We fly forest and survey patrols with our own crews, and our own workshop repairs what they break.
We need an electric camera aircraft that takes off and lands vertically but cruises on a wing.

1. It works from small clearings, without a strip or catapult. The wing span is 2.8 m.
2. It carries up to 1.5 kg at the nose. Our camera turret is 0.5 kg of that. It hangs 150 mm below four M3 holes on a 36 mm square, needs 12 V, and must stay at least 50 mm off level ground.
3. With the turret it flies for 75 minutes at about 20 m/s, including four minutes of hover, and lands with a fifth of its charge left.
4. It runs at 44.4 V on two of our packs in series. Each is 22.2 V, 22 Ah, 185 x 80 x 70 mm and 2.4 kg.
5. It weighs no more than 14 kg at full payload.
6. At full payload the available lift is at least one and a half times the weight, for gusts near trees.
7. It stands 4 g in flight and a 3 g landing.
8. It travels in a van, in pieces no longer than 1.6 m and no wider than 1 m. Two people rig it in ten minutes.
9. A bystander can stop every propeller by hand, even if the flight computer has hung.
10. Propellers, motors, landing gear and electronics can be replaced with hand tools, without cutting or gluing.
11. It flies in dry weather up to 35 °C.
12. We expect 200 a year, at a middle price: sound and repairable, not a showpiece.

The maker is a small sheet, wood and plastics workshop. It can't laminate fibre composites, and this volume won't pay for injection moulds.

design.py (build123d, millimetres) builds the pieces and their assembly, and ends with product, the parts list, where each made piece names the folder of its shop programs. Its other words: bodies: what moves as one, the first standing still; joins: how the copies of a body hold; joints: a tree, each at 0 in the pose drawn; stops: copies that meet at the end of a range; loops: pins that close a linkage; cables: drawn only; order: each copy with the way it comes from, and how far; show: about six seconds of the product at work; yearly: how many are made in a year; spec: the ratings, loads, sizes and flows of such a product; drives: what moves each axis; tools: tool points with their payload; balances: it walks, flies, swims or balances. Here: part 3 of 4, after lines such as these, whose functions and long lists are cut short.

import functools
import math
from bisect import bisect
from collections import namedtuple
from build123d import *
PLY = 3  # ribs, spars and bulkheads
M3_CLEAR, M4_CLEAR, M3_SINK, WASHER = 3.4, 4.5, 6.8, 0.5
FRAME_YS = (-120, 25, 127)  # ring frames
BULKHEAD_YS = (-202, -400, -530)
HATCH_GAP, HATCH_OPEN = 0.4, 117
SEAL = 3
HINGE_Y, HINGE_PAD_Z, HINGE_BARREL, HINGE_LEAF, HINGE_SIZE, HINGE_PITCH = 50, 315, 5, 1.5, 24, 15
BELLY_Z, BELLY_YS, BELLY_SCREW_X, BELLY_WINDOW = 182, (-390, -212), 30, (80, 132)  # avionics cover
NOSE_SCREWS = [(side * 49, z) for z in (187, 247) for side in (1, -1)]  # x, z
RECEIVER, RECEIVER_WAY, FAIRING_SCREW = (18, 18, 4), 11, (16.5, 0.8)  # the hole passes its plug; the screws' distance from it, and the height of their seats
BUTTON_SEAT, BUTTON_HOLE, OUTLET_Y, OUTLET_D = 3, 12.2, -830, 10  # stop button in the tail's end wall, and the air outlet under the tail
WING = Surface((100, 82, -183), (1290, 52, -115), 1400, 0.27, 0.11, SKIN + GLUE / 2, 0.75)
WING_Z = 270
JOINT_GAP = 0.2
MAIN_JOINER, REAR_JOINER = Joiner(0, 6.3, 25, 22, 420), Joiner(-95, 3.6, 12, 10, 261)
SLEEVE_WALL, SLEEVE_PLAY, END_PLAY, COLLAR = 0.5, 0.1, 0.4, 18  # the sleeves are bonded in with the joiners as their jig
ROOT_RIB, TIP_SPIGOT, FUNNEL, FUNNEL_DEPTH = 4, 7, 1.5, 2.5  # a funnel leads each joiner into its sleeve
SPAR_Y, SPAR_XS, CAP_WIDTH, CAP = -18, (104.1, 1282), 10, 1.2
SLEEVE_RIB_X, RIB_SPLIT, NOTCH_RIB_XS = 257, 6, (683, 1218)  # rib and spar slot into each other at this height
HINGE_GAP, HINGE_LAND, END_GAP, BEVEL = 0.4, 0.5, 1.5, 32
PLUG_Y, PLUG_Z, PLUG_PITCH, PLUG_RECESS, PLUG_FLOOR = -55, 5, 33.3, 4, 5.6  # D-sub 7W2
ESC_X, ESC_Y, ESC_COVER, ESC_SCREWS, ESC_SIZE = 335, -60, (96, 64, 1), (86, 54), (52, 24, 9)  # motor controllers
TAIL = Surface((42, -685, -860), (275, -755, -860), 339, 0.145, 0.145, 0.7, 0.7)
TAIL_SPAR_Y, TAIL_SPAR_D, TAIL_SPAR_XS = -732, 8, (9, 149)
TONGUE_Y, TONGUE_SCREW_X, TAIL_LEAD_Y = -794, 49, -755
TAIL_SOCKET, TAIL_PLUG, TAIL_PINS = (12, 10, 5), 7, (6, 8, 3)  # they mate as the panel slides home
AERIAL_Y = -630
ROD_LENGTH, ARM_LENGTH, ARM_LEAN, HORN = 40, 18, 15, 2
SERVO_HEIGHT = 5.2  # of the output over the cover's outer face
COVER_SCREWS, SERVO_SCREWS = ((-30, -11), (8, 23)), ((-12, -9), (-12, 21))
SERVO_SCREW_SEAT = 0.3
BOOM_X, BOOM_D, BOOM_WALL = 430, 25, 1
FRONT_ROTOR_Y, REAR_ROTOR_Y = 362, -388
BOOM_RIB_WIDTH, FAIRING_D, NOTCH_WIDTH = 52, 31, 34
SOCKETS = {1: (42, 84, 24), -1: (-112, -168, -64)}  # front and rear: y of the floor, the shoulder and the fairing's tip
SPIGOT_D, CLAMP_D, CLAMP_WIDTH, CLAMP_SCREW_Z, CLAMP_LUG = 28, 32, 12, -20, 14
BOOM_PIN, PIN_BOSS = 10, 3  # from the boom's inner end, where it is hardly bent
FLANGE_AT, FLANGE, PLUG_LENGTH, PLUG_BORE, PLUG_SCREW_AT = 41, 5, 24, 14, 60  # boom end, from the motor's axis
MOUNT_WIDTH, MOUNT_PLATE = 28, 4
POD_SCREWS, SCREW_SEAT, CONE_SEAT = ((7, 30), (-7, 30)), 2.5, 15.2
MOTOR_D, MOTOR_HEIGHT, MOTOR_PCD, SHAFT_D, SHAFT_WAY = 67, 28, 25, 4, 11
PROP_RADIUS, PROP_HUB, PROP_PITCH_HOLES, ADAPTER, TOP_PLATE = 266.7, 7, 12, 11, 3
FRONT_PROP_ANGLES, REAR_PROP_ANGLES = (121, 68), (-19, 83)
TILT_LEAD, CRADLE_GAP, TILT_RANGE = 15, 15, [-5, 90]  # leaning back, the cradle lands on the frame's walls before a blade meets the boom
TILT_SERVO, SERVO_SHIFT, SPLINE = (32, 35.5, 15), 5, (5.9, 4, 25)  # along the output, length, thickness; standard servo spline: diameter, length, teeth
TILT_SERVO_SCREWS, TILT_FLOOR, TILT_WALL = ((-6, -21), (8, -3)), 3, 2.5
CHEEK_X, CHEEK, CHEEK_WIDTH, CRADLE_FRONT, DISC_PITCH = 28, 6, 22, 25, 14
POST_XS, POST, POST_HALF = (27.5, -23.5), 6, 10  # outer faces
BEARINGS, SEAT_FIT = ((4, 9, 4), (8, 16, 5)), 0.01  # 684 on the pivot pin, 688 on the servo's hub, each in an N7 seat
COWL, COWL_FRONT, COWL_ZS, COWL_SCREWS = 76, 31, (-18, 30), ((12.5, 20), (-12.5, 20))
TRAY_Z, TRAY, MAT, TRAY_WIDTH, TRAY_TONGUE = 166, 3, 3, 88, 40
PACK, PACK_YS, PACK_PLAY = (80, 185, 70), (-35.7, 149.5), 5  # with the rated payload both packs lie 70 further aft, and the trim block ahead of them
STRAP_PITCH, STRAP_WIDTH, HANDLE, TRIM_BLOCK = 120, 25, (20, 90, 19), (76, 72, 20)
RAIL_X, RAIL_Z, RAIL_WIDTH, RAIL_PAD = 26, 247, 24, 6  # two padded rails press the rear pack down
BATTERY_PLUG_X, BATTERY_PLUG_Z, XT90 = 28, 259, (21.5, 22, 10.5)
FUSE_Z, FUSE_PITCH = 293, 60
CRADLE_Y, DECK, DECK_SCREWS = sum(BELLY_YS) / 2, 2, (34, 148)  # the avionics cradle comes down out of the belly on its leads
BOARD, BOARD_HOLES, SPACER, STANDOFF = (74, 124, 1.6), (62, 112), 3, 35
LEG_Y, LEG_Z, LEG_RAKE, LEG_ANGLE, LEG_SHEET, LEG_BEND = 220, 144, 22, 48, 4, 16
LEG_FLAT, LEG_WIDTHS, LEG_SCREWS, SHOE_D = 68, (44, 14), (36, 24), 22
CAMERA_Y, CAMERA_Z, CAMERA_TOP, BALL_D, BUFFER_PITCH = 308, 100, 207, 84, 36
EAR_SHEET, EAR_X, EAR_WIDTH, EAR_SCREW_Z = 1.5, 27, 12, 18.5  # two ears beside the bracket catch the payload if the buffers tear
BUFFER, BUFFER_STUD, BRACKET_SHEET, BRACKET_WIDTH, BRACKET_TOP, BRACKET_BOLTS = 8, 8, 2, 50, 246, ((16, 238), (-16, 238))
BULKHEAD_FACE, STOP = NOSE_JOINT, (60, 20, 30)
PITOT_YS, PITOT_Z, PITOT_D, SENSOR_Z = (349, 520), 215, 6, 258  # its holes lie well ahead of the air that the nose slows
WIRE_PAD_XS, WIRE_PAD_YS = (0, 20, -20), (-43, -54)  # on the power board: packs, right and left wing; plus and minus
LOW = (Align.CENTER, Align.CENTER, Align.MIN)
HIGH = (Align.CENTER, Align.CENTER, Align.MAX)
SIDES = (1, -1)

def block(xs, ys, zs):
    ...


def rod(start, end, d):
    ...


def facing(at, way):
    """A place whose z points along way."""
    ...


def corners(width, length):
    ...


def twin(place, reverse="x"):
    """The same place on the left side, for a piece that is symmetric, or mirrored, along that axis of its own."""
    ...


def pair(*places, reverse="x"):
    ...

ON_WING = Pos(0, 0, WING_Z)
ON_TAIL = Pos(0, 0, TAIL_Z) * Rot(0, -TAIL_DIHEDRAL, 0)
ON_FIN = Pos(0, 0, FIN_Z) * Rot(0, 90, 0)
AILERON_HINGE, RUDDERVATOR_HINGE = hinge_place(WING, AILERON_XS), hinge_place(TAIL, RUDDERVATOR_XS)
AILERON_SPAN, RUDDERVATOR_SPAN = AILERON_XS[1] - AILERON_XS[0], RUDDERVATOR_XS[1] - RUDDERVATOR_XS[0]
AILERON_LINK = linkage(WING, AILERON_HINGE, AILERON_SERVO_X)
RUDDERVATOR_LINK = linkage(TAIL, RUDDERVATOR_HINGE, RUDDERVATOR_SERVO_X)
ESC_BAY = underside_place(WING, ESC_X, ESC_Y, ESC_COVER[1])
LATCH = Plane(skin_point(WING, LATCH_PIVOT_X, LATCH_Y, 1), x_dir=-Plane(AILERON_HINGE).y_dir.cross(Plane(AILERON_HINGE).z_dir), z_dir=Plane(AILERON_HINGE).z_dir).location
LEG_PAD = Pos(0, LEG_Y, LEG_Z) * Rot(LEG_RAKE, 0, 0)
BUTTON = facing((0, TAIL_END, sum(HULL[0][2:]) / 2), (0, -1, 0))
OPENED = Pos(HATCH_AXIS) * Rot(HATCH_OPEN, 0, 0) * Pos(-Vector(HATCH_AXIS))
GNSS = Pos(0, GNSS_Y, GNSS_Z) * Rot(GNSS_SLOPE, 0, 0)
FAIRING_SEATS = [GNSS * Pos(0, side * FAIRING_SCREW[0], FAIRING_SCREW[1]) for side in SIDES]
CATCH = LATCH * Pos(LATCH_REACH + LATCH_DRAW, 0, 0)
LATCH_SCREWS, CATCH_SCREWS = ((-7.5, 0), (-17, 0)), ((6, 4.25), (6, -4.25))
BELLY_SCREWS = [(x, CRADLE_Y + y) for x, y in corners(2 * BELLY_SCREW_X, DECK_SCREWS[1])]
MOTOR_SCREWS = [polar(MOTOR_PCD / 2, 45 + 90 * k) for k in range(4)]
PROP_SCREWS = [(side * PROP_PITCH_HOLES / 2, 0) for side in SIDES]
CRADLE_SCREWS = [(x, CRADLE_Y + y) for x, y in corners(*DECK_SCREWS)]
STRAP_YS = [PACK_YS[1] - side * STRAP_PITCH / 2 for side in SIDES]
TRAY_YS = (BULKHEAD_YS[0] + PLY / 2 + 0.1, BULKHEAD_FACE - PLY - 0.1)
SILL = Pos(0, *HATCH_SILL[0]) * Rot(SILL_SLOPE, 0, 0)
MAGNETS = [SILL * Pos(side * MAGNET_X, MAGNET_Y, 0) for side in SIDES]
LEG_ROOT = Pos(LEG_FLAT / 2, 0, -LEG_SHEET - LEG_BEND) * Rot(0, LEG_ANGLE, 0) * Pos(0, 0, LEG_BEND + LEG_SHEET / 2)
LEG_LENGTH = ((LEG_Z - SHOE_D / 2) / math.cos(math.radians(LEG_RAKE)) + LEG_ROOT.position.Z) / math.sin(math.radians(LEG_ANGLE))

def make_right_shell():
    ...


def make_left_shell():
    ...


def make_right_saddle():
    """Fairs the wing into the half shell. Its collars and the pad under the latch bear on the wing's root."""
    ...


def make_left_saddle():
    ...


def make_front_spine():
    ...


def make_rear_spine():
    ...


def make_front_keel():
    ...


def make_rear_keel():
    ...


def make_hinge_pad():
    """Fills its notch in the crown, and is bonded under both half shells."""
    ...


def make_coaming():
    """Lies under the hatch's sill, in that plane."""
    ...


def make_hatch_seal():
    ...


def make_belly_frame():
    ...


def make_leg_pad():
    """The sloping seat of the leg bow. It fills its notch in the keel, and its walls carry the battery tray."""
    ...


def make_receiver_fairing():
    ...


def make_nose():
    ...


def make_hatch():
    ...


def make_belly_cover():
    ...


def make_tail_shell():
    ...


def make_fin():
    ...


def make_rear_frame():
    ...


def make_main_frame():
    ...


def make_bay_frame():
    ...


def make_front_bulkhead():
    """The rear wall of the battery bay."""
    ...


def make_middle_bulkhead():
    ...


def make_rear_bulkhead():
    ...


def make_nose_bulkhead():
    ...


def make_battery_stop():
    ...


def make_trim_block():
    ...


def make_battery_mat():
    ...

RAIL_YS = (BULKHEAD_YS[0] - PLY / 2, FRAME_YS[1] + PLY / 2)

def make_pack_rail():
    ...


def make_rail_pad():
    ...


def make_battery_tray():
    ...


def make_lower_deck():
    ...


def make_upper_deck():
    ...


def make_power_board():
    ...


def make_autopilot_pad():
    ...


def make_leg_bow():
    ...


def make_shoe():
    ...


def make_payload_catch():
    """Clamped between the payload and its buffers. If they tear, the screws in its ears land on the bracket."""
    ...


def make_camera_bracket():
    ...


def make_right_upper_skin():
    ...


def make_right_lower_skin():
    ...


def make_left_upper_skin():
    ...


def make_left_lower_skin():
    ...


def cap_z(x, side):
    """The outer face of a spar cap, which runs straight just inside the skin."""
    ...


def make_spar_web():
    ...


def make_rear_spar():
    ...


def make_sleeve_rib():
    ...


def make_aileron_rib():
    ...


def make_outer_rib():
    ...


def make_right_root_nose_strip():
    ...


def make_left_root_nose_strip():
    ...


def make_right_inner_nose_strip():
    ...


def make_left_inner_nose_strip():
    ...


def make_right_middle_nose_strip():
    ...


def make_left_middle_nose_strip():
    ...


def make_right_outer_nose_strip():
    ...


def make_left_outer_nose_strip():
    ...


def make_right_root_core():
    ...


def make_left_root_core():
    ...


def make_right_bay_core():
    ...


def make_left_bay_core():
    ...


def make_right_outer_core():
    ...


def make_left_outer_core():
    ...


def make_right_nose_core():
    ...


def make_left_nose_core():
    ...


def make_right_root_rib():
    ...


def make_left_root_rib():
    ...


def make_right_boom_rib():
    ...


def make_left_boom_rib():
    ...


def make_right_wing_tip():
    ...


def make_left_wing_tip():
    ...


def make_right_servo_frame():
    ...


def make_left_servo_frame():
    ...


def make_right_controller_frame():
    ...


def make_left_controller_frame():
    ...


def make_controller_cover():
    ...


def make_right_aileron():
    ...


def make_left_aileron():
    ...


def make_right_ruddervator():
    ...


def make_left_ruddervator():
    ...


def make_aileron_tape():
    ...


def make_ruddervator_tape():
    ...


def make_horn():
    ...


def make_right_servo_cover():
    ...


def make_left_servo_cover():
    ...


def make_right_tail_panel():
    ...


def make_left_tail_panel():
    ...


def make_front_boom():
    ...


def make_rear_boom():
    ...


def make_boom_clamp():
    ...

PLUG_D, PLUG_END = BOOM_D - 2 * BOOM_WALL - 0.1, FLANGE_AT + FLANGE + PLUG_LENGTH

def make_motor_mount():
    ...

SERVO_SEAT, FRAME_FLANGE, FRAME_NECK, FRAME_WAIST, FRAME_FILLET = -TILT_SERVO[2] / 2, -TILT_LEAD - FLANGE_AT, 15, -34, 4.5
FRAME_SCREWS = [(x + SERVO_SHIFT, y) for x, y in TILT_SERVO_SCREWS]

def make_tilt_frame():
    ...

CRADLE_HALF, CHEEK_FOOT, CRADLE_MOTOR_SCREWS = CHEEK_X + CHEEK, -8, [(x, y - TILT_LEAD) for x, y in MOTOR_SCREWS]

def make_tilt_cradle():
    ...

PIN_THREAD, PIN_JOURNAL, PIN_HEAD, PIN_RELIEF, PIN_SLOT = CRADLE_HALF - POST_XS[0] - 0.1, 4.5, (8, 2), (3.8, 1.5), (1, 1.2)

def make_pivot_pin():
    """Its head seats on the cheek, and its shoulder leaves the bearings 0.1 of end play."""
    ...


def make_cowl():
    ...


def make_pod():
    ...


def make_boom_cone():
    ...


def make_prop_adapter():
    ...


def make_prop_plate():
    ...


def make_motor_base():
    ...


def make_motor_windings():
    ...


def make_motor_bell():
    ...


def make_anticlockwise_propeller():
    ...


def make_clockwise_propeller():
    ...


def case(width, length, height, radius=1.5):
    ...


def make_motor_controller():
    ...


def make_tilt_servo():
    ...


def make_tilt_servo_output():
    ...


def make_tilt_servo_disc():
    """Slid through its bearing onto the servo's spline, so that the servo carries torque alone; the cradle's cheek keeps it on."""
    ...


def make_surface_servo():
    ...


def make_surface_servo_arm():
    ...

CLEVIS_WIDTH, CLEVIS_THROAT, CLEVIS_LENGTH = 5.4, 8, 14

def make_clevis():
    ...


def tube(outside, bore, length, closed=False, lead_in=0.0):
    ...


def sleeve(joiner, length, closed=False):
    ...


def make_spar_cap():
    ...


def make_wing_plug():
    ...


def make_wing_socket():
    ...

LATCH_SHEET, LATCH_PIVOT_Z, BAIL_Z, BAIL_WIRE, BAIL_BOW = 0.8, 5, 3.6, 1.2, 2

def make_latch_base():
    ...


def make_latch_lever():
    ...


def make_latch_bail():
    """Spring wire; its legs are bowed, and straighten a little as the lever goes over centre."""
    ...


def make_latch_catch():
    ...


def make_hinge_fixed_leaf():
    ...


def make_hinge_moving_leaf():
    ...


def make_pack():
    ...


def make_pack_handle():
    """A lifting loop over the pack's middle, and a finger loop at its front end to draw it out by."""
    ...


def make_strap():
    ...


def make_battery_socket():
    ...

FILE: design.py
def make_battery_plug():
    with BuildPart() as plug:
        with Locations((0, 25, 0)):
            Box(XT90[0], 28, XT90[2])  # with its grip sleeve
        with Locations((0, 7.25, 0)):
            Box(19.04, 7.5, 8.04)
    return plug.part


def make_fuse():
    with BuildPart() as holder:
        add([case(FUSE_PITCH + 10, 18, 3, 4), case(44, 18, 16, 3)])
        with Locations(*[(side * FUSE_PITCH / 2, 0) for side in SIDES]):
            Hole(M3_CLEAR / 2)
    return holder.part


def make_tail_socket():
    with BuildPart() as socket:
        Box(*TAIL_SOCKET, align=(Align.MAX, Align.CENTER, Align.CENTER))
        Box(2 * TAIL_PINS[0], *TAIL_PINS[1:], mode=Mode.SUBTRACT)
    return socket.part


def make_tail_plug():
    with BuildPart() as plug:
        Box(*(size - 0.2 for size in TAIL_PINS), align=(Align.MAX, Align.CENTER, Align.CENTER))
        chamfer(plug.edges().group_by(Axis.X)[0], 0.8)
        Box(TAIL_PLUG, *TAIL_SOCKET[1:], align=(Align.MIN, Align.CENTER, Align.CENTER))
    return plug.part


def make_autopilot():
    with BuildPart() as autopilot:
        add(case(44, 60, 10, 4))
        add(case(36, 36, 16, 3))  # damped sensor block
    return autopilot.part


def make_safety_button():
    with BuildPart() as button:
        Cylinder(7.5, 2, align=LOW)
        Cylinder(4.5, 5, align=LOW)
        Cylinder(6, 18, align=HIGH)
    return button.part


def make_button_nut():
    with BuildPart() as nut:
        with BuildSketch():
            RegularPolygon(7, 6, major_radius=False)
            Circle(6, mode=Mode.SUBTRACT)
        extrude(amount=2)
    return nut.part


def make_camera_base():
    with BuildPart() as base:
        add(case(46, 46, 9, 5).moved(Pos(0, 0, -9)))
        with Locations((0, 0, -7)):
            Cylinder(25, 42, align=HIGH)
        with Locations(*corners(BUFFER_PITCH, BUFFER_PITCH)):
            Hole(1.5, 9)
        with Locations((0, 0, -49)):
            Hole(6.05, 12)
    return base.part


def make_camera_yoke():
    top = CAMERA_TOP - 49 - CAMERA_Z
    with BuildPart() as yoke:
        with BuildSketch(Plane.YZ):
            with Locations((0, (top - 7) / 2)):
                Rectangle(32, top - 7)
            Circle(17)
        extrude(amount=BALL_D / 2 + 2, both=True)
        fillet(yoke.edges().filter_by(Axis.Y).group_by(Axis.Z)[-1], 10)
        Box(BALL_D - 12, 60, BALL_D + 3, mode=Mode.SUBTRACT)
        add([rod((0, 0, top - 8), (0, 0, top - 0.4), 50), rod((0, 0, top - 1), (0, 0, top + 11.8), 12)])
        add(rod((-BALL_D / 2 + 1, 0, 0), (BALL_D / 2 - 1, 0, 0), 10.1), mode=Mode.SUBTRACT)
    return yoke.part


def make_camera_ball():
    with BuildPart() as ball:
        Sphere(BALL_D / 2, rotation=(0, 90, 0))
        add(block((6.4 - BALL_D / 2, BALL_D / 2 - 6.4), (-BALL_D, BALL_D / 2 - 6), (-BALL_D, BALL_D)), mode=Mode.INTERSECT)
        add(rod((-BALL_D / 2 + 1.2, 0, 0), (BALL_D / 2 - 1.2, 0, 0), 10))
        for x, d in ((-7, 22), (12, 11)):  # daylight and thermal lens
            with Locations(facing((x, BALL_D / 2 - 6, 0), (0, 1, 0))):
                Hole(d / 2, 3)
    return ball.part


def make_buffer():
    with BuildPart() as buffer:
        Cylinder(4, BUFFER, align=LOW)
        add(rod((0, 0, -BUFFER_STUD), (0, 0, BUFFER + BUFFER_STUD), 3))
    return buffer.part


# ---------------------------------------------------------------- standard parts

HEADS = {"cap": {3: (5.5, 3)}, "button": {3: (5.7, 1.65), 4: (7.6, 2.2)}, "pan": {2: (4, 1.6), 2.2: (4.2, 1.8), 2.9: (5.5, 2.4)}}


def screw(head, d, length):
    across, high = HEADS[head][d]
    with BuildPart() as piece:
        Cylinder(across / 2, high, align=LOW)
        fillet(piece.edges().group_by(Axis.Z)[-1], high * (0.1 if head == "cap" else 0.7))
        Cylinder(d / 2, length, align=HIGH)
        chamfer(piece.edges().group_by(Axis.Z)[0], d * 0.12)
        with BuildSketch(Plane.XY.offset(high)):
            RegularPolygon(d / 3, 6, major_radius=False)
        extrude(amount=-high * 0.55, mode=Mode.SUBTRACT)
    return piece.part


def countersunk_screw(length):
    with BuildPart() as piece:
        Cone(1.5, 3.36, 1.86, align=HIGH)
        Cylinder(1.5, length, align=HIGH)
        with BuildSketch():
            RegularPolygon(1, 6, major_radius=False)
        extrude(amount=-1.1, mode=Mode.SUBTRACT)
    return piece.part


def hexagon(flats, bore, height, collar=0):
    with BuildPart() as piece:
        with BuildSketch():
            RegularPolygon(flats / 2, 6, major_radius=False)
        extrude(amount=height - collar)
        Cylinder(flats / 2 - 0.3, height, align=LOW)
        Hole(bore / 2)
    return piece.part


def insert(d, length):
    with BuildPart() as piece:
        Cylinder((d + 1) / 2, length, align=HIGH)
        Hole(d / 2)
    return piece.part


def bar(d, length, align=LOW):
    with BuildPart() as piece:
        Cylinder(d / 2, length, align=align)
    return piece.part


# ---------------------------------------------------------------- where the copies stand

UNDER, UPRIGHT, ALONG_X = Rot(0, 180, 0), Rot(90, 0, 0), Rot(0, 90, 0)
PACK_Z, DECK_Z, BOARD_Z = TRAY_Z + TRAY + MAT, BELLY_Z - DECK, BELLY_Z + SPACER
UPPER_DECK_Z, CRADLE = BOARD_Z + BOARD[2] + STANDOFF, Pos(0, CRADLE_Y, 0)
AVIONICS_Y, REGULATOR_X, CONNECTOR_ZS = CRADLE_Y + 20, 28, (UPPER_DECK_Z - 14, UPPER_DECK_Z + 30)
RADIO, REGULATOR, AIRSPEED_SENSOR = (34, 60, 14), (17, 55, 10), (20, 20, 8)


def at_each(place, points, z=0, turn=Location()):
    return [place * Pos(x, y, z) * turn for x, y in points]


def over(places, points, z=0, turn=Location()):
    return [spot for place in places for spot in at_each(place, points, z, turn)]


def then(places, step):
    return [place * step for place in places]


def on_joiner(joiner, x):
    return ON_WING * Pos(x, joiner.y, joiner.z) * ALONG_X


def cap_place(side):
    slope = math.degrees(math.atan2(cap_z(SPAR_XS[1], side) - cap_z(SPAR_XS[0], side), SPAR_XS[1] - SPAR_XS[0]))
    return ON_WING * Pos(sum(SPAR_XS) / 2, SPAR_Y, cap_z(sum(SPAR_XS) / 2, side) - side * CAP / 2) * Rot(0, -slope, 0)


def along_booms(way, y):
    """On the right and the left boom, with y pointing forward if way is 1, and backward if it is -1."""
    return [Pos(side * BOOM_X, y, WING_Z) * Rot(0, 0, 90 - 90 * way) for side in SIDES]


HINGES = [ON_WING * AILERON_HINGE, ON_TAIL * RUDDERVATOR_HINGE]
HORNS, COVERS, ARMS, FRONT_CLEVISES, REAR_CLEVISES = ([ON_WING * aileron, ON_TAIL * tail] for aileron, tail in zip(AILERON_LINK, RUDDERVATOR_LINK))
CLEVISES = [place for ends in zip(FRONT_CLEVISES, REAR_CLEVISES) for place in ends]
WING_PLUG = ON_WING * Plane((WING.root[0] + PLUG_RECESS, PLUG_Y, PLUG_Z), x_dir=(0, 1, 0), z_dir=(-1, 0, 0)).location
WING_SOCKET = WING_PLUG * Pos(0, 0, 2 * PLUG_RECESS + JOINT_GAP) * UNDER
CLAMPS = [place * Pos(0, CLAMP_WIDTH, 0) * UPRIGHT for way in SIDES for place in along_booms(way, SOCKETS[way][1])]
BOOM_PINS = [place * Pos(0, BOOM_PIN, -FAIRING_D / 2 - PIN_BOSS) * UNDER for way in SIDES for place in along_booms(way, SOCKETS[way][0])]
CONES = along_booms(-1, FRONT_ROTOR_Y) + along_booms(1, REAR_ROTOR_Y)
TILTS, MOUNTS = then(along_booms(1, FRONT_ROTOR_Y), Pos(0, TILT_LEAD, 0)), CONES[2:]
MOTORS = then(TILTS, Pos(0, -TILT_LEAD, CRADLE_GAP + MOUNT_PLATE)) + then(MOUNTS, Pos(0, 0, MOUNT_PLATE - BOOM_D / 2))  # front right and left, rear right and left
BELLS = [motor * Rot(0, 0, angle) for motor, angle in zip(MOTORS, FRONT_PROP_ANGLES + REAR_PROP_ANGLES)]
PROPS = then(BELLS[:2], Pos(0, 0, MOTOR_HEIGHT)) + then(BELLS[2:], Pos(0, 0, MOTOR_HEIGHT + ADAPTER))
PIVOTS, HUBS, TILT_SERVOS = (then(TILTS, step) for step in (Pos(POST_XS[0], 0, 0) * ALONG_X, Pos(POST_XS[1], 0, 0) * ALONG_X, Pos(SERVO_SHIFT, 0, 0)))
HINGE = Pos(0, HINGE_Y, HINGE_PAD_Z)
NOSE_SEATS = [facing((x, BULKHEAD_FACE, z), (0, -1, 0)) for x, z in NOSE_SCREWS]
BRACKET_SEATS = [facing((x, BULKHEAD_FACE - PLY, z), (0, -1, 0)) for x, z in BRACKET_BOLTS]
BUFFERS = at_each(Pos(0, CAMERA_Y, CAMERA_TOP + EAR_SHEET), corners(BUFFER_PITCH, BUFFER_PITCH))
EARS = [facing((side * (EAR_X + EAR_SHEET), CAMERA_Y, CAMERA_TOP + EAR_SCREW_Z), (side, 0, 0)) for side in SIDES]
BATTERY_PLUGS = [Pos(side * BATTERY_PLUG_X, FRAME_YS[1] + (XT90[1] - PLY) / 2, BATTERY_PLUG_Z) for side in SIDES]
RAILS = [Pos(side * RAIL_X, sum(RAIL_YS) / 2, RAIL_Z) for side in SIDES]
FUSE = Pos(0, FRAME_YS[1] + PLY / 2, FUSE_Z) * Rot(-90, 0, 0)
FUSE_SCREWS = [(side * FUSE_PITCH / 2, 0) for side in SIDES]
TAIL_CONNECTOR = ON_TAIL * Pos(TAIL.root[0], TAIL_LEAD_Y, 0)
TONGUES = pair(ON_TAIL * Pos(TONGUE_SCREW_X, TONGUE_Y, -1.5) * UNDER)
PLUG_SCREWS = [(side * PLUG_PITCH / 2, 0) for side in SIDES]

if __name__ == "__main__":
    tapping_screw, short_screw, long_screw = screw("pan", 2.2, 6.5), screw("button", 3, 6), screw("button", 3, 8)
    sunk_screw, small_screw, small_insert, lock_nut = countersunk_screw(8), screw("pan", 2, 6), insert(3, 4), hexagon(5.5, 3, 4, 1.6)
    sleeve_rib, aileron_rib, outer_rib, hatch_seal = make_sleeve_rib(), make_aileron_rib(), make_outer_rib(), make_hatch_seal()
    pack_rail, rail_pad, shoe, spar_web, rear_spar, horn = make_pack_rail(), make_rail_pad(), make_shoe(), make_spar_web(), make_rear_spar(), make_horn()
    right_cover, left_cover, controller_cover = make_right_servo_cover(), make_left_servo_cover(), make_controller_cover()
    aileron_tape, ruddervator_tape, front_boom, rear_boom = make_aileron_tape(), make_ruddervator_tape(), make_front_boom(), make_rear_boom()
    boom_clamp, boom_cone, motor_mount, pod, prop_adapter = make_boom_clamp(), make_boom_cone(), make_motor_mount(), make_pod(), make_prop_adapter()
    tilt_frame, tilt_cradle, pivot_pin, cowl, prop_plate = make_tilt_frame(), make_tilt_cradle(), make_pivot_pin(), make_cowl(), make_prop_plate()
    motor_base, motor_windings, motor_bell, controller = make_motor_base(), make_motor_windings(), make_motor_bell(), make_motor_controller()
    anticlockwise, clockwise, tilt_servo, servo_disc = make_anticlockwise_propeller(), make_clockwise_propeller(), make_tilt_servo(), make_tilt_servo_disc()
    surface_servo, servo_arm, clevis, wing_plug, wing_socket = make_surface_servo(), make_surface_servo_arm(), make_clevis(), make_wing_plug(), make_wing_socket()
    latch_base, latch_lever, latch_bail, latch_catch = make_latch_base(), make_latch_lever(), make_latch_bail(), make_latch_catch()
    pack, strap, battery_socket, battery_plug, buffer, spar_cap = make_pack(), make_strap(), make_battery_socket(), make_battery_plug(), make_buffer(), make_spar_cap()
    pack_handle, servo_output, tail_socket, tail_plug = make_pack_handle(), make_tilt_servo_output(), make_tail_socket(), make_tail_plug()
    centre_span, sleeve_start = 2 * (WING.root[0] - JOINT_GAP), WING.root[0] + FUNNEL_DEPTH

    assembly = Compound(children=[
        Location() * make_right_shell(),  # Right shell-1
        Location() * make_left_shell(),  # Left shell-1
        ON_WING * make_right_saddle(),  # Right saddle-1
        ON_WING * make_left_saddle(),  # Left saddle-1
        Location() * make_front_spine(),  # Front spine-1
        Location() * make_rear_spine(),  # Rear spine-1
        Location() * make_front_keel(),  # Front keel-1
        Location() * make_rear_keel(),  # Rear keel-1
        Location() * make_nose(),  # Nose-1
        Location() * make_tail_shell(),  # Tail shell-1
        ON_FIN * make_fin(),  # Fin-1
        Location() * make_hinge_pad(),  # Hinge pad-1
        Location() * make_leg_pad(),  # Leg pad-1
        Location() * make_receiver_fairing(),  # Receiver fairing-1
        *[place * tapping_screw for place in FAIRING_SEATS],  # Fairing screw
        SILL * make_coaming(),  # Coaming-1
        *[place * hatch_seal for place in (SILL, SILL * Pos(0, 0, SEAL) * UNDER)],  # Hatch seal
        Location() * make_belly_frame(),  # Belly frame-1
        Location() * make_belly_cover(),  # Belly cover-1
        *[place * tapping_screw for place in at_each(Location(), BELLY_SCREWS, BELLY_Z - 2, UNDER)],  # Belly screw
        Pos(0, FRAME_YS[0], 0) * UPRIGHT * make_rear_frame(),  # Rear frame-1
        Pos(0, FRAME_YS[1], 0) * UPRIGHT * make_main_frame(),  # Main frame-1
        Pos(0, FRAME_YS[2], 0) * UPRIGHT * make_bay_frame(),  # Bay frame-1
        Pos(0, BULKHEAD_YS[0], 0) * UPRIGHT * make_front_bulkhead(),  # Front bulkhead-1
        Pos(0, BULKHEAD_YS[1], 0) * UPRIGHT * make_middle_bulkhead(),  # Middle bulkhead-1
        Pos(0, BULKHEAD_YS[2], 0) * UPRIGHT * make_rear_bulkhead(),  # Rear bulkhead-1
        Pos(0, BULKHEAD_FACE - PLY / 2, 0) * UPRIGHT * make_nose_bulkhead(),  # Nose bulkhead-1
        *[place * small_insert for place in NOSE_SEATS],  # Nose insert
        *[place * tube(7, 3.2, WASHER) for place in then(NOSE_SEATS, Pos(0, 0, PLY)) + BRACKET_SEATS],  # Bulkhead washer

        *[place * long_screw for place in then(NOSE_SEATS, Pos(0, 0, PLY + WASHER))],  # Nose screw
        OPENED * make_hatch(),  # Hatch-1
        HINGE * make_hinge_fixed_leaf(),  # Hinge fixed leaf-1
        OPENED * HINGE * make_hinge_moving_leaf(),  # Hinge moving leaf-1
        *[place * tapping_screw for place in at_each(HINGE, corners(HINGE_PITCH, HINGE_PITCH)[1::2], HINGE_LEAF)],  # Hinge screw
        *[place * tapping_screw for place in at_each(OPENED * HINGE, corners(HINGE_PITCH, HINGE_PITCH)[::2], HINGE_LEAF)],  # Hatch screw
        *[place * bar(6, 3) for place in then(MAGNETS, Pos(0, 0, -3))],  # Sill magnet
        *[OPENED * place * bar(6, 3) for place in then(MAGNETS, Pos(0, 0, HATCH_GAP))],  # Hatch magnet
        LEG_PAD * make_leg_bow(),  # Leg bow-1
        *[place * shoe for place in pair(LEG_PAD * LEG_ROOT * Pos(LEG_LENGTH, 0, 0), reverse="y")],  # Shoe
        *[place * insert(4, 6) for place in at_each(LEG_PAD, corners(*LEG_SCREWS), 0, UNDER)],  # Leg insert
        *[place * screw("button", 4, 10) for place in at_each(LEG_PAD, corners(*LEG_SCREWS), -LEG_SHEET, UNDER)],  # Leg screw

        Pos(0, 0, TRAY_Z) * make_battery_tray(),  # Battery tray-1
        Pos(0, 0, TRAY_Z + TRAY) * make_battery_mat(),  # Battery mat-1
        Pos(0, BULKHEAD_FACE - PLY, PACK_Z + STOP[2] / 2 + 2) * UPRIGHT * make_battery_stop(),  # Battery stop-1
        Pos(0, TRAY_YS[0] + TRIM_BLOCK[1] / 2, PACK_Z) * make_trim_block(),  # Trim block-1
        *[place * pack_rail for place in RAILS],  # Pack rail
        *[place * rail_pad for place in then(RAILS, Pos(0, 0, -RAIL_PAD))],  # Rail pad
        *[Pos(0, y, PACK_Z) * pack for y in PACK_YS],  # Pack
        *[Pos(0, y, PACK_Z + PACK[2]) * pack_handle for y in PACK_YS],  # Pack handle
        *[Pos(0, y, TRAY_Z) * strap for y in STRAP_YS],  # Strap
        *[place * battery_socket for place in BATTERY_PLUGS],  # Battery socket
        *[place * battery_plug for place in BATTERY_PLUGS],  # Battery plug
        FUSE * make_fuse(),  # Fuse-1
        *[place * screw("button", 3, 12) for place in at_each(FUSE, FUSE_SCREWS, 3)],  # Fuse screw
        *[place * lock_nut for place in at_each(FUSE, FUSE_SCREWS, -PLY, UNDER)],  # Fuse nut

        CRADLE * Pos(0, 0, DECK_Z) * make_lower_deck(),  # Lower deck-1
        CRADLE * Pos(0, 0, UPPER_DECK_Z) * make_upper_deck(),  # Upper deck-1
        *[place * small_insert for place in at_each(Location(), CRADLE_SCREWS, BELLY_Z, UNDER)],  # Cradle insert
        *[place * short_screw for place in at_each(Location(), CRADLE_SCREWS, DECK_Z, UNDER)],  # Cradle screw
        CRADLE * Pos(0, 0, BOARD_Z) * make_power_board(),  # Power board-1
        *[place * tube(6, 3.2, SPACER) for place in at_each(CRADLE, corners(*BOARD_HOLES), BELLY_Z)],  # Spacer
        *[place * hexagon(5.5, 3, STANDOFF) for place in at_each(CRADLE, corners(*BOARD_HOLES), BOARD_Z + BOARD[2])],  # Standoff
        *[place * screw("button", 3, 12) for place in at_each(CRADLE, corners(*BOARD_HOLES), DECK_Z, UNDER)],  # Board screw
        *[place * short_screw for place in at_each(CRADLE, corners(*BOARD_HOLES), UPPER_DECK_Z + DECK)],  # Deck screw
        *[CRADLE * Pos(x, sum(WIRE_PAD_YS) / 2, CONNECTOR_ZS[0]) * case(XT90[2], XT90[0], CONNECTOR_ZS[1] - CONNECTOR_ZS[0], 2) for x in WIRE_PAD_XS],  # Lead connector
        Pos(0, AVIONICS_Y, UPPER_DECK_Z + DECK) * make_autopilot_pad(),  # Autopilot pad-1
        Pos(0, AVIONICS_Y, UPPER_DECK_Z + DECK + 3) * make_autopilot(),  # Autopilot-1
        Pos(0, AVIONICS_Y, UPPER_DECK_Z) * UNDER * case(*RADIO),  # Radio-1
        Pos(-REGULATOR_X, AVIONICS_Y, UPPER_DECK_Z) * UNDER * case(*REGULATOR),  # Radio regulator-1
        Pos(REGULATOR_X, AVIONICS_Y, UPPER_DECK_Z) * UNDER * case(*REGULATOR),  # Servo regulator-1
        Pos(0, BULKHEAD_FACE, SENSOR_Z) * Rot(-90, 0, 0) * case(*AIRSPEED_SENSOR),  # Airspeed sensor-1
        GNSS * Pos(0, 0, 0.6) * case(*RECEIVER),  # Satellite receiver-1
        BUTTON * make_safety_button(),  # Safety button-1
        BUTTON * Pos(0, 0, -BUTTON_SEAT - 2) * make_button_nut(),  # Button nut-1
        ON_FIN * Pos(-5, AERIAL_Y, 0) * ALONG_X * bar(6, 120),  # Aerial-1
        facing((0, PITOT_YS[0], PITOT_Z), (0, 1, 0)) * tube(PITOT_D, 3, PITOT_YS[1] - PITOT_YS[0]),  # Pitot tube-1

        Location() * make_camera_bracket(),  # Camera bracket-1
        *[place * screw("button", 3, 10) for place in then(BRACKET_SEATS, Pos(0, 0, WASHER))],  # Bracket screw
        *[place * lock_nut for place in then(BRACKET_SEATS, UNDER * Pos(0, 0, PLY + BRACKET_SHEET))],  # Bracket nut
        *[place * buffer for place in BUFFERS],  # Buffer
        *[place * lock_nut for place in then(BUFFERS, Pos(0, 0, BUFFER + BRACKET_SHEET))],  # Buffer nut
        Pos(0, CAMERA_Y, CAMERA_TOP) * make_payload_catch(),  # Payload catch-1
        *[place * screw("button", 3, 10) for place in EARS],  # Ear screw
        *[place * lock_nut for place in then(EARS, UNDER * Pos(0, 0, EAR_SHEET))],  # Ear nut
        Pos(0, CAMERA_Y, CAMERA_TOP) * make_camera_base(),  # Camera base-1
        Pos(0, CAMERA_Y, CAMERA_Z) * make_camera_yoke(),  # Camera yoke-1
        Pos(0, CAMERA_Y, CAMERA_Z) * make_camera_ball(),  # Camera ball-1

        on_joiner(MAIN_JOINER, -centre_span / 2) * sleeve(MAIN_JOINER, centre_span),  # Main centre sleeve-1
        on_joiner(REAR_JOINER, -centre_span / 2) * sleeve(REAR_JOINER, centre_span),  # Rear centre sleeve-1
        on_joiner(MAIN_JOINER, -MAIN_JOINER.reach) * tube(MAIN_JOINER.d, MAIN_JOINER.bore, 2 * MAIN_JOINER.reach, lead_in=1),  # Main joiner-1
        on_joiner(REAR_JOINER, -REAR_JOINER.reach) * tube(REAR_JOINER.d, REAR_JOINER.bore, 2 * REAR_JOINER.reach, lead_in=0.6),  # Rear joiner-1
        *[place * wing_socket for place in pair(WING_SOCKET)],  # Wing socket
        *[place * tapping_screw for place in pair(*at_each(WING_SOCKET, PLUG_SCREWS, 1))],  # Socket screw
        *[place * latch_catch for place in pair(ON_WING * CATCH, reverse="y")],  # Latch catch
        *[place * tapping_screw for place in pair(*at_each(ON_WING * CATCH, CATCH_SCREWS, LATCH_SHEET))],  # Catch screw

        ON_WING * make_right_lower_skin(),  # Right lower skin-1
        ON_WING * make_left_lower_skin(),  # Left lower skin-1
        ON_WING * make_right_upper_skin(),  # Right upper skin-1
        ON_WING * make_left_upper_skin(),  # Left upper skin-1
        ON_WING * make_right_root_rib(),  # Right root rib-1
        ON_WING * make_left_root_rib(),  # Left root rib-1
        ON_WING * make_right_boom_rib(),  # Right boom rib-1
        ON_WING * make_left_boom_rib(),  # Left boom rib-1
        ON_WING * make_right_wing_tip(),  # Right wing tip-1
        ON_WING * make_left_wing_tip(),  # Left wing tip-1
        ON_WING * make_right_servo_frame(),  # Right servo frame-1
        ON_WING * make_left_servo_frame(),  # Left servo frame-1
        ON_WING * make_right_controller_frame(),  # Right controller frame-1
        ON_WING * make_left_controller_frame(),  # Left controller frame-1
        ON_WING * make_right_root_nose_strip(),  # Right root nose strip-1
        ON_WING * make_left_root_nose_strip(),  # Left root nose strip-1
        ON_WING * make_right_inner_nose_strip(),  # Right inner nose strip-1
        ON_WING * make_left_inner_nose_strip(),  # Left inner nose strip-1
        ON_WING * make_right_middle_nose_strip(),  # Right middle nose strip-1
        ON_WING * make_left_middle_nose_strip(),  # Left middle nose strip-1
        ON_WING * make_right_outer_nose_strip(),  # Right outer nose strip-1
        ON_WING * make_left_outer_nose_strip(),  # Left outer nose strip-1
        ON_WING * make_right_root_core(),  # Right root core-1
        ON_WING * make_left_root_core(),  # Left root core-1
        ON_WING * make_right_bay_core(),  # Right bay core-1
        ON_WING * make_left_bay_core(),  # Left bay core-1
        ON_WING * make_right_outer_core(),  # Right outer core-1
        ON_WING * make_left_outer_core(),  # Left outer core-1
        ON_WING * make_right_nose_core(),  # Right nose core-1
        ON_WING * make_left_nose_core(),  # Left nose core-1
        *[place * sleeve_rib for place in pair(ON_WING * Pos(SLEEVE_RIB_X, 0, 0))],  # Sleeve rib
        *[place * aileron_rib for place in pair(ON_WING * Pos(NOTCH_RIB_XS[0], 0, 0))],  # Aileron rib
        *[place * outer_rib for place in pair(ON_WING * Pos(NOTCH_RIB_XS[1], 0, 0))],  # Outer rib
        *[place * spar_web for place in pair(ON_WING * Pos(0, SPAR_Y, 0) * UPRIGHT, reverse="z")],  # Spar web
        *[place * rear_spar for place in pair(HINGES[0] * Pos(0, HINGE_GAP + PLY / 2, 0) * UPRIGHT, reverse="z")],  # Rear spar
        *[place * spar_cap for place in pair(cap_place(1))],  # Upper cap
        *[place * spar_cap for place in pair(cap_place(-1))],  # Lower cap
        *[place * sleeve(MAIN_JOINER, MAIN_JOINER.reach + END_PLAY - sleeve_start) for place in pair(on_joiner(MAIN_JOINER, sleeve_start))],  # Main wing sleeve
        *[place * sleeve(REAR_JOINER, REAR_JOINER.reach + END_PLAY + 1 - sleeve_start, True) for place in pair(on_joiner(REAR_JOINER, sleeve_start))],  # Rear wing sleeve
        *[place * wing_plug for place in pair(WING_PLUG)],  # Wing plug
        *[place * tapping_screw for place in pair(*at_each(WING_PLUG, PLUG_SCREWS, 1))],  # Plug screw
        *[place * latch_base for place in pair(ON_WING * LATCH, reverse="y")],  # Latch base
        *[place * latch_lever for place in pair(ON_WING * LATCH, reverse="y")],  # Latch lever
        *[place * latch_bail for place in pair(ON_WING * LATCH, reverse="y")],  # Latch bail
        *[place * tapping_screw for place in pair(*at_each(ON_WING * LATCH, LATCH_SCREWS, LATCH_SHEET))],  # Latch screw
        *[place * controller_cover for place in pair(ON_WING * ESC_BAY)],  # Controller cover
        *[place * controller for place in pair(*at_each(ON_WING * ESC_BAY, [(0, 13), (0, -13)], ESC_COVER[2]))],  # Motor controller
        *[place * tapping_screw for place in pair(*at_each(ON_WING * ESC_BAY, corners(*ESC_SCREWS), 0, UNDER))],  # Controller screw

        ON_TAIL * make_right_tail_panel(),  # Right tail panel-1
        twin(ON_TAIL) * make_left_tail_panel(),  # Left tail panel-1
        *[place * tube(TAIL_SPAR_D, 6, TAIL_SPAR_XS[1] - TAIL_SPAR_XS[0]) for place in pair(ON_TAIL * Pos(TAIL_SPAR_XS[0], TAIL_SPAR_Y, 0) * ALONG_X)],  # Tail spar
        *[place * small_insert for place in TONGUES],  # Tongue insert
        *[place * short_screw for place in then(TONGUES, Pos(0, 0, 2))],  # Tongue screw
        *[place * tail_socket for place in pair(TAIL_CONNECTOR * Pos(-JOINT_GAP, 0, 0), reverse="y")],  # Tail socket
        *[place * tail_plug for place in pair(TAIL_CONNECTOR, reverse="y")],  # Tail plug
        HINGES[0] * make_right_aileron(),  # Right aileron-1
        twin(HINGES[0]) * make_left_aileron(),  # Left aileron-1
        HINGES[1] * make_right_ruddervator(),  # Right ruddervator-1
        twin(HINGES[1]) * make_left_ruddervator(),  # Left ruddervator-1
        *[place * aileron_tape for place in pair(HINGES[0] * Pos(AILERON_SPAN / 2, 0, 0))],  # Aileron tape
        *[place * ruddervator_tape for place in pair(HINGES[1] * Pos(RUDDERVATOR_SPAN / 2, 0, 0))],  # Ruddervator tape
        *[place * horn for place in pair(*then(HORNS, Plane.YZ.location), reverse="z")],  # Horn
        *[place * right_cover for place in COVERS],  # Right servo cover
        *[twin(place) * left_cover for place in COVERS],  # Left servo cover
        *[place * tapping_screw for place in pair(*over(COVERS, COVER_SCREWS, 0, UNDER))],  # Cover screw
        *[place * surface_servo for place in pair(*then(COVERS, Pos(0, 0, SERVO_HEIGHT)), reverse="z")],  # Surface servo
        *[place * servo_arm for place in pair(*ARMS, reverse="y")],  # Servo arm
        *[place * small_screw for place in pair(*over(COVERS, SERVO_SCREWS, SERVO_SCREW_SEAT, UNDER))],  # Servo screw
        *[place * clevis for place in pair(*CLEVISES, reverse="z")],  # Clevis
        *[place * small_screw for place in pair(*then(CLEVISES, Pos(CLEVIS_WIDTH / 2, 0, 0) * ALONG_X))],  # Clevis screw
        *[place * bar(2, ROD_LENGTH - 2 * CLEVIS_THROAT, HIGH) for place in pair(*then(FRONT_CLEVISES, Pos(0, CLEVIS_THROAT, 0) * UPRIGHT))],  # Pushrod
        *[place * hexagon(4, 2, 1.6) for place in pair(*then(CLEVISES, Pos(0, CLEVIS_LENGTH, 0) * Rot(-90, 0, 0)))],  # Pushrod nut

        *[place * front_boom for place in along_booms(1, SOCKETS[1][0])],  # Front boom
        *[place * rear_boom for place in along_booms(-1, SOCKETS[-1][0])],  # Rear boom
        *[place * boom_clamp for place in CLAMPS],  # Boom clamp
        *[place * screw("cap", 3, 12) for place in then(CLAMPS, Pos(CLAMP_LUG / 2, CLAMP_SCREW_Z, CLAMP_WIDTH / 2) * ALONG_X)],  # Clamp screw
        *[place * screw("pan", 2.9, 9.5) for place in BOOM_PINS],  # Boom pin
        *[place * boom_cone for place in CONES],  # Boom cone
        *[place * long_screw for place in then(CONES, Pos(0, PLUG_SCREW_AT, -CONE_SEAT) * UNDER)],  # Cone screw
        *[place * tube(PLUG_BORE - 0.05, PLUG_BORE - 2, PLUG_END - FLANGE_AT) for place in then(CONES, Pos(0, PLUG_END, 0) * UPRIGHT)],  # Cable bush
        *[place * motor_mount for place in MOUNTS],  # Motor mount
        *[place * pod for place in MOUNTS],  # Pod
        *[place * short_screw for place in over(MOUNTS, POD_SCREWS, -BOOM_D / 2 - SCREW_SEAT, UNDER)],  # Pod screw
        *[place * tilt_frame for place in TILTS],  # Tilt frame
        *[place * tilt_servo for place in TILT_SERVOS],  # Tilt servo
        *[place * servo_output for place in TILT_SERVOS],  # Servo output
        *[place * servo_disc for place in TILTS],  # Servo disc
        *[place * sunk_screw for place in over(TILTS, FRAME_SCREWS, SERVO_SEAT - TILT_FLOOR, UNDER)],  # Frame screw
        *[place * tube(BEARINGS[0][1], 6, BEARINGS[0][2]) for place in then(PIVOTS, Pos(0, 0, -BEARINGS[0][2]))],  # Bearing outer ring
        *[place * tube(5.6, BEARINGS[0][0], BEARINGS[0][2]) for place in then(PIVOTS, Pos(0, 0, -BEARINGS[0][2]))],  # Bearing inner ring
        *[place * tube(BEARINGS[1][1], 11.2, BEARINGS[1][2]) for place in HUBS],  # Hub bearing outer ring
        *[place * tube(10.6, BEARINGS[1][0], BEARINGS[1][2]) for place in HUBS],  # Hub bearing inner ring
        *[place * tilt_cradle for place in TILTS],  # Tilt cradle
        *[place * pivot_pin for place in then(TILTS, Pos(CRADLE_HALF - PIN_THREAD, 0, 0) * ALONG_X)],  # Pivot pin
        *[place * screw("button", 3, 10) for place in over(then(TILTS, Rot(0, -90, 0)), [(0, side * DISC_PITCH / 2) for side in SIDES], CRADLE_HALF)],  # Disc screw
        *[place * cowl for place in TILTS],  # Cowl
        *[place * short_screw for place in over(TILTS, COWL_SCREWS, CRADLE_GAP - SCREW_SEAT, UNDER)],  # Cowl screw
        *[place * motor_base for place in MOTORS],  # Motor base
        *[place * motor_windings for place in MOTORS],  # Motor windings
        *[place * motor_bell for place in BELLS],  # Motor bell
        *[place * sunk_screw for place in over(MOTORS, MOTOR_SCREWS, -MOUNT_PLATE, UNDER)],  # Motor screw
        *[place * prop_adapter for place in then(BELLS[2:], Pos(0, 0, MOTOR_HEIGHT))],  # Prop adapter
        *[place * anticlockwise for place in (PROPS[0], PROPS[3])],  # Anticlockwise propeller
        *[place * clockwise for place in (PROPS[1], PROPS[2])],  # Clockwise propeller
        *[place * prop_plate for place in then(PROPS, Pos(0, 0, PROP_HUB))],  # Prop plate
        *[place * screw("cap", 3, 14) for place in over(PROPS[:2], PROP_SCREWS, PROP_HUB + TOP_PLATE)],  # Front prop screw
        *[place * screw("cap", 3, 25) for place in over(PROPS[2:], PROP_SCREWS, PROP_HUB + TOP_PLATE)],  # Rear prop screw
    ])


# ---------------------------------------------------------------- the product

GREY, NYLON, BLACK, ANODISED, CARBON = "#828c8f paint", "#d9d9d4 plastic", "black plastic", "black anodised aluminium", "#202224 plastic"
SHEET, BILLET = "aluminium 5052-H32", "aluminium 6061-T6"
HANDS = ("Right", "Left")
X, Y, Z = Vector(1, 0, 0), Vector(0, 1, 0), Vector(0, 0, 1)


def xyz(vector):
    return [round(v, 4) for v in vector]


def of(piece, group=0, count=1):
    """The names of one group of a piece's copies."""
    return [f"{piece}-{group * count + k + 1}" for k in range(count)]


def every(piece, count):
    return of(piece, 0, count)


def one(piece, group=0):
    return of(piece, group)[0]


def made(material, finish, *names):
    return {name: {"folder": name.lower().replace(" ", "_"), "material": material, "finish": finish} for name in names}


def handed(*names):
    return [f"{hand} {name}" for name in names for hand in HANDS]


def standard(size, *names):
    return {name: {"bought": size} for name in names}


def unit(name, material, finish, grams, *threads):
    return {"bought": name, "material": material, "finish": finish, "grams": grams, **({"threads": list(threads)} if threads else {})}


def thread(d, start, end, male=False):
    return {"male": male, "d": d, "pitch": {2: 0.4, 3: 0.5, 5: 0.8, 12: 0.75}[d], "from": list(start), "to": list(end)}


def tapped(d, points, z0, z1):
    return [thread(d, (x, y, z0), (x, y, z1)) for x, y in points]


MOTOR = "brushless outrunner motor 6012, 170 rpm/V, 44.4 V, 22 A continuous, 33 A peak"
PACK_UNIT = "lithium polymer pack, 6 cells, 22.2 V 22 Ah, with protection board, thermistor and webbing handle"
TILT_UNIT, SURFACE_UNIT = "brushless servo 15 mm, steel gears, 7.4 V, 2.5 N m", "wing servo 8 mm, metal gears, 7.4 V, 0.6 N m"
CAMERA = "camera gimbal with brushless pan and tilt motors and slip ring, 12 V 8 W"
HINGE_UNIT, LATCH_UNIT = "torque hinge 24 x 24, 0.2 N m", "miniature toggle latch with a spring wire bail, stainless"
STRIPS, CORES = [f"{place} nose strip" for place in ("root", "inner", "middle", "outer")], [f"{place} core" for place in ("root", "bay", "outer", "nose")]

PIECES = {
    **made("ASA", GREY, *handed("shell")),
    **made("PA12", GREY, "Nose", "Tail shell", "Fin", "Hatch", "Belly cover", "Hinge pad", "Leg pad", "Receiver fairing", "Pod", "Cowl", "Boom cone",
           *handed("saddle", "root rib", "boom rib", "wing tip", "tail panel", "ruddervator", "servo cover", *STRIPS)),
    **made("PA12", NYLON, "Belly frame", "Front spine", "Rear spine", "Front keel", "Rear keel", *handed("servo frame", "controller frame")),
    **made("PA12", BLACK, "Shoe", "Coaming"),
    **made("plywood", "plywood", "Front bulkhead", "Middle bulkhead", "Rear bulkhead", "Nose bulkhead", "Rear frame", "Main frame", "Bay frame",
           "Pack rail", "Spar web", "Rear spar", "Sleeve rib", "Aileron rib", "Outer rib"),
    **made("spruce", GREY, *handed("aileron")),
    **made("aluminium 7075-T6", GREY, "Leg bow"),
    **made(SHEET, GREY, *handed("upper skin", "lower skin")),
    **made(SHEET, "aluminium", "Camera bracket", "Payload catch", "Controller cover", "Horn"),
    **made(BILLET, GREY, "Front boom", "Rear boom", "Boom clamp"),
    **made(BILLET, ANODISED, "Motor mount", "Tilt frame", "Tilt cradle", "Prop adapter", "Prop plate"),
    **made("PC", BLACK, "Battery tray", "Lower deck", "Upper deck"),
    **made("foam", "black foam", "Battery stop", "Trim block", "Rail pad", "Hatch seal", "Autopilot pad"),
    **made("foam", "white foam", *handed(*CORES)),
    **made("felt", "black felt", "Battery mat"),
    **made("fabric", "#828c8f fabric", "Aileron tape", "Ruddervator tape"),
    **made("FR4", "green plastic", "Power board"),
    "Pivot pin": {"folder": "pivot_pin", "material": "stainless steel 303", "finish": "stainless steel", "threads": [thread(5, (0, 0, 0), (0, 0, PIN_THREAD - PIN_RELIEF[1]), True)]},

    **standard("TAPPING 2.2x6.5", "Belly screw", "Fairing screw", "Hinge screw", "Hatch screw", "Socket screw", "Plug screw", "Catch screw", "Latch screw", "Controller screw",
               "Cover screw"),
    **standard("TAPPING 2.9x9.5", "Boom pin"),
    **standard("ISO7045 M2x6", "Servo screw", "Clevis screw"),
    **standard("ISO7380 M3x6", "Cradle screw", "Deck screw", "Pod screw", "Cowl screw", "Tongue screw"),
    **standard("ISO7380 M3x8", "Nose screw", "Cone screw"),
    **standard("ISO7380 M3x10", "Bracket screw", "Ear screw", "Disc screw"),
    **standard("ISO7380 M3x12", "Board screw", "Fuse screw"),
    **standard("ISO7380 M4x10", "Leg screw"),
    **standard("ISO10642 M3x8", "Frame screw", "Motor screw"),
    **standard("ISO4762 M3x12", "Clamp screw"),
    **standard("ISO4762 M3x14", "Front prop screw"),
    **standard("ISO4762 M3x25", "Rear prop screw"),
    **standard("ISO4032 M2", "Pushrod nut"),
    **standard("ISO10511 M3", "Bracket nut", "Buffer nut", "Ear nut", "Fuse nut"),
    **standard("ISO7089 M3", "Bulkhead washer"),
    **standard("INSERT M3x4", "Nose insert", "Cradle insert", "Tongue insert"),
    **standard("INSERT M4x6", "Leg insert"),
    **standard("MAGNET 6x3", "Sill magnet", "Hatch magnet"),
    **standard("BEARING 684", "Bearing outer ring", "Bearing inner ring"),
    **standard("BEARING 688", "Hub bearing outer ring", "Hub bearing inner ring"),
    **standard("ROD M2x24", "Pushrod"),

    "Motor base": unit(MOTOR, "aluminium", ANODISED, 35, *tapped(3, MOTOR_SCREWS, 0, 5)),
    "Motor windings": unit(MOTOR, "copper", "copper", 115),
    "Motor bell": unit(MOTOR, "aluminium", ANODISED, 70, *tapped(3, PROP_SCREWS, MOTOR_HEIGHT, MOTOR_HEIGHT - 4.5)),
    "Anticlockwise propeller": unit("carbon propeller 21 x 10 inch, anticlockwise", "carbon fibre", GREY, 38),
    "Clockwise propeller": unit("carbon propeller 21 x 10 inch, clockwise", "carbon fibre", GREY, 38),
    "Motor controller": unit("brushless speed controller, 12 cells, 40 A", "aluminium", ANODISED, 26),
    "Tilt servo": unit(TILT_UNIT, "aluminium", ANODISED, 44, *tapped(3, TILT_SERVO_SCREWS, SERVO_SEAT, SERVO_SEAT + 6)),
    "Servo output": unit(TILT_UNIT, "steel", "steel", 2),
    "Servo disc": unit("servo shaft hub, 25-tooth spline, 8 mm journal, 20 mm flange", "aluminium", "aluminium", 5,
                       *[thread(3, (-CHEEK_X, side * DISC_PITCH / 2, 0), (4 - CHEEK_X, side * DISC_PITCH / 2, 0)) for side in SIDES]),
    "Surface servo": unit(SURFACE_UNIT, "aluminium", ANODISED, 10, *tapped(2, SERVO_SCREWS, -1, 1)),
    "Servo arm": unit(SURFACE_UNIT, "aluminium", ANODISED, 1),
    "Clevis": unit("clevis M2, aluminium", "aluminium", "aluminium", 0.6, thread(2, (0, CLEVIS_LENGTH, 0), (0, CLEVIS_THROAT - 1, 0)), thread(2, (-HORN / 2, 0, 0), (-CLEVIS_WIDTH / 2, 0, 0))),
    "Camera base": unit(CAMERA, "aluminium", "dark grey paint", 130, *tapped(3, corners(BUFFER_PITCH, BUFFER_PITCH), 0, -9)),
    "Camera yoke": unit(CAMERA, "aluminium", "dark grey paint", 110),
    "Camera ball": unit(CAMERA, "aluminium", "dark grey paint", 260),
    "Buffer": unit("rubber buffer 8 x 8, two studs M3 x 8", "rubber", "black rubber", 1.5, thread(3, (0, 0, 0), (0, 0, -BUFFER_STUD), True),
                   thread(3, (0, 0, BUFFER), (0, 0, BUFFER + BUFFER_STUD), True)),
    "Pack": unit(PACK_UNIT, "plastic", "#1c1c20 plastic", 2360),
    "Pack handle": unit(PACK_UNIT, "fabric", "black fabric", 6),
    "Strap": unit("hook and loop cinch strap 25 x 450 with buckle", "fabric", "black fabric", 11),
    "Battery socket": unit("connector XT90 socket, 90 A", "PA6", "yellow plastic", 7),
    "Battery plug": unit("connector XT90-S anti-spark plug, 90 A", "PA6", "yellow plastic", 8),
    "Fuse": unit("MIDI fuse 125 A, 58 V, in its covered holder", "PA6", BLACK, 28),
    "Lead connector": unit("connector XT90, plug and socket, 90 A", "PA6", "yellow plastic", 15),
    "Tail socket": unit("blind-mating servo socket, three poles, 3 A", "PA6", BLACK, 0.6),
    "Tail plug": unit("blind-mating servo plug, three poles, 3 A", "PA6", BLACK, 0.6),
    "Wing socket": unit("D-sub 7W2 socket, two 40 A contacts", "steel", "zinc steel", 9),
    "Wing plug": unit("D-sub 7W2 plug, two 40 A contacts", "steel", "zinc steel", 9),
    "Autopilot": unit("autopilot with gyroscopes, accelerometers and barometer, 5 V 3 W", "aluminium", "orange paint", 70),
    "Radio": unit("telemetry and video radio, 12 V 6 W", "aluminium", ANODISED, 48),
    "Radio regulator": unit("step-down regulator 44.4 V to 12 V, 3 A", "aluminium", ANODISED, 18),
    "Servo regulator": unit("step-down regulator 44.4 V to 7.4 V, 10 A", "aluminium", ANODISED, 22),
    "Airspeed sensor": unit("differential pressure sensor, 5 V", "plastic", BLACK, 4),
    "Satellite receiver": unit("satellite receiver with compass, 5 V", "plastic", BLACK, 8),
    "Safety button": unit("latching stop button 12 mm, normally closed, 60 V 1 A", "stainless steel", "stainless steel", 8, thread(12, (0, 0, 0), (0, 0, -12), True)),
    "Button nut": unit("panel nut M12 x 0.75", "brass", "nickel", 1, thread(12, (0, 0, 0), (0, 0, 2))),
    "Aerial": unit("sleeve dipole aerial 6 x 120", "plastic", BLACK, 5),
    "Pitot tube": unit("pitot-static tube 6 x 171", "carbon fibre", CARBON, 7),
    "Hinge fixed leaf": unit(HINGE_UNIT, "stainless steel", "stainless steel", 4),
    "Hinge moving leaf": unit(HINGE_UNIT, "stainless steel", "stainless steel", 4),
    "Latch base": unit(LATCH_UNIT, "stainless steel", GREY, 1.6),
    "Latch lever": unit(LATCH_UNIT, "stainless steel", GREY, 3),
    "Latch bail": unit(LATCH_UNIT, "stainless spring steel 301", "stainless steel", 0.5),
    "Latch catch": unit("catch plate for the miniature toggle latch", "stainless steel", GREY, 1.2),
    "Cable bush": unit("nylon cable bush 14 x 12 x 29", "PA6", NYLON, 1.3),
    "Spacer": unit("nylon spacer 6 x 3.2 x 3", "PA6", NYLON, 0.1),
    "Standoff": unit("hexagon standoff M3 x 35, aluminium", "aluminium", "aluminium", 1.8, thread(3, (0, 0, 0), (0, 0, STANDOFF))),
    "Main joiner": unit("carbon fibre tube 25 x 22, ends chamfered", "carbon fibre", CARBON, 143),
    "Rear joiner": unit("carbon fibre tube 12 x 10, ends chamfered", "carbon fibre", CARBON, 28),
    "Tail spar": unit("carbon fibre tube 8 x 6", "carbon fibre", CARBON, 5),
    "Upper cap": unit("pultruded carbon fibre strip 10 x 1.2", "carbon fibre", CARBON, 22),
    "Lower cap": unit("pultruded carbon fibre strip 10 x 1.2", "carbon fibre", CARBON, 22),
    "Main centre sleeve": unit("ground GRP sleeve tube 26.1 x 25.1", "epoxy laminate", "#c9c79a plastic", 15),
    "Main wing sleeve": unit("ground GRP sleeve tube 26.1 x 25.1", "epoxy laminate", "#c9c79a plastic", 23),
    "Rear centre sleeve": unit("ground GRP sleeve tube 13.1 x 12.1", "epoxy laminate", "#c9c79a plastic", 7),
    "Rear wing sleeve": unit("ground GRP sleeve tube 13.1 x 12.1, one end closed", "epoxy laminate", "#c9c79a plastic", 6),
}
PIECES["Tilt cradle"]["threads"] = [thread(5, (CHEEK_X, 0, 0), (CRADLE_HALF, 0, 0))]
for name in ("Aileron tape", "Ruddervator tape", "Latch bail"):
    PIECES[name]["flexible"] = True

# Wings and tail panels slide off for transport; rigged, with the latches shut, they count as part of the airframe
BODIES, JOINTS, STOPS, LOOPS, DRIVES, JOINS = {"airframe": ["Right shell-1"]}, [], [], [], [], []


def hinge(name, on, copies, at, axis, **more):
    BODIES[name] = copies
    JOINTS.append({"name": name, "type": "hinge", "on": on, "moves": name, "at": xyz(at), "axis": xyz(axis), **more})


def drive(joint, by, rated, peak, speed):
    DRIVES.append({"joint": joint, "by": by, "rated": rated, "peak": peak, "speed": speed})


def join(how, host, *copies):
    JOINS.extend([copy, host, how] for copy in copies)


def lock(host, *screws):
    join("glue", host, *screws)  # a thread locker that is safe on plastics, and that a key undoes


def heat_set(host, *inserts):
    join("press", host, *inserts)  # the knurled insert is melted in


def put(copies, way=None, travel=30):
    step = {"put": [copies] if isinstance(copies, str) else list(copies)}
    return step if way is None else {**step, "from": xyz(way), "travel": travel}


def follow(copies, *moves):
    return {**put(copies), "path": [xyz(move) for move in moves]}


def group(name, way, travel, *steps):
    return [{"group": name, "steps": list(steps)}, put(f"@{name}", way, travel)]


def out(place):
    return Plane(place).z_dir


# Rotors and tilts
ROTORS = ("front right rotor", "front left rotor", "rear right rotor", "rear left rotor")
TILT_NAMES = ("right tilt", "left tilt")
PROP_COPIES = ("Anticlockwise propeller-1", "Clockwise propeller-1", "Clockwise propeller-2", "Anticlockwise propeller-2")
PROP_SCREW_COPIES = [of(f"{end} prop screw", k, 2) for end in ("Front", "Rear") for k in (0, 1)]

for k, tilt in enumerate(TILT_NAMES):
    head = [one(piece, k) for piece in ("Tilt cradle", "Servo output", "Servo disc", "Pivot pin", "Bearing inner ring", "Hub bearing inner ring", "Cowl", "Motor base", "Motor windings")]
    hinge(tilt, "airframe", head + of("Disc screw", k, 2) + of("Cowl screw", k, 2) + of("Motor screw", k, 4), TILTS[k].position, -X, range=TILT_RANGE)
    STOPS.append({"joint": tilt, "at": TILT_RANGE[0], "between": [one("Tilt cradle", k), one("Tilt frame", k)]})
    drive(tilt, [one("Tilt servo", k), one("Servo output", k)], 0.9, 2.5, 400)
    join("press", one("Tilt frame", k), one("Bearing outer ring", k), one("Hub bearing outer ring", k))
    lock(one("Tilt cradle", k), one("Pivot pin", k), *of("Cowl screw", k, 2))
    lock(one("Servo disc", k), *of("Disc screw", k, 2))
    lock(one("Tilt servo", k), *of("Frame screw", k, 2))
    lock(one("Tilt frame", k), one("Cone screw", k))
    lock(one("Motor mount", k), one("Cone screw", k + 2), *of("Pod screw", k, 2))
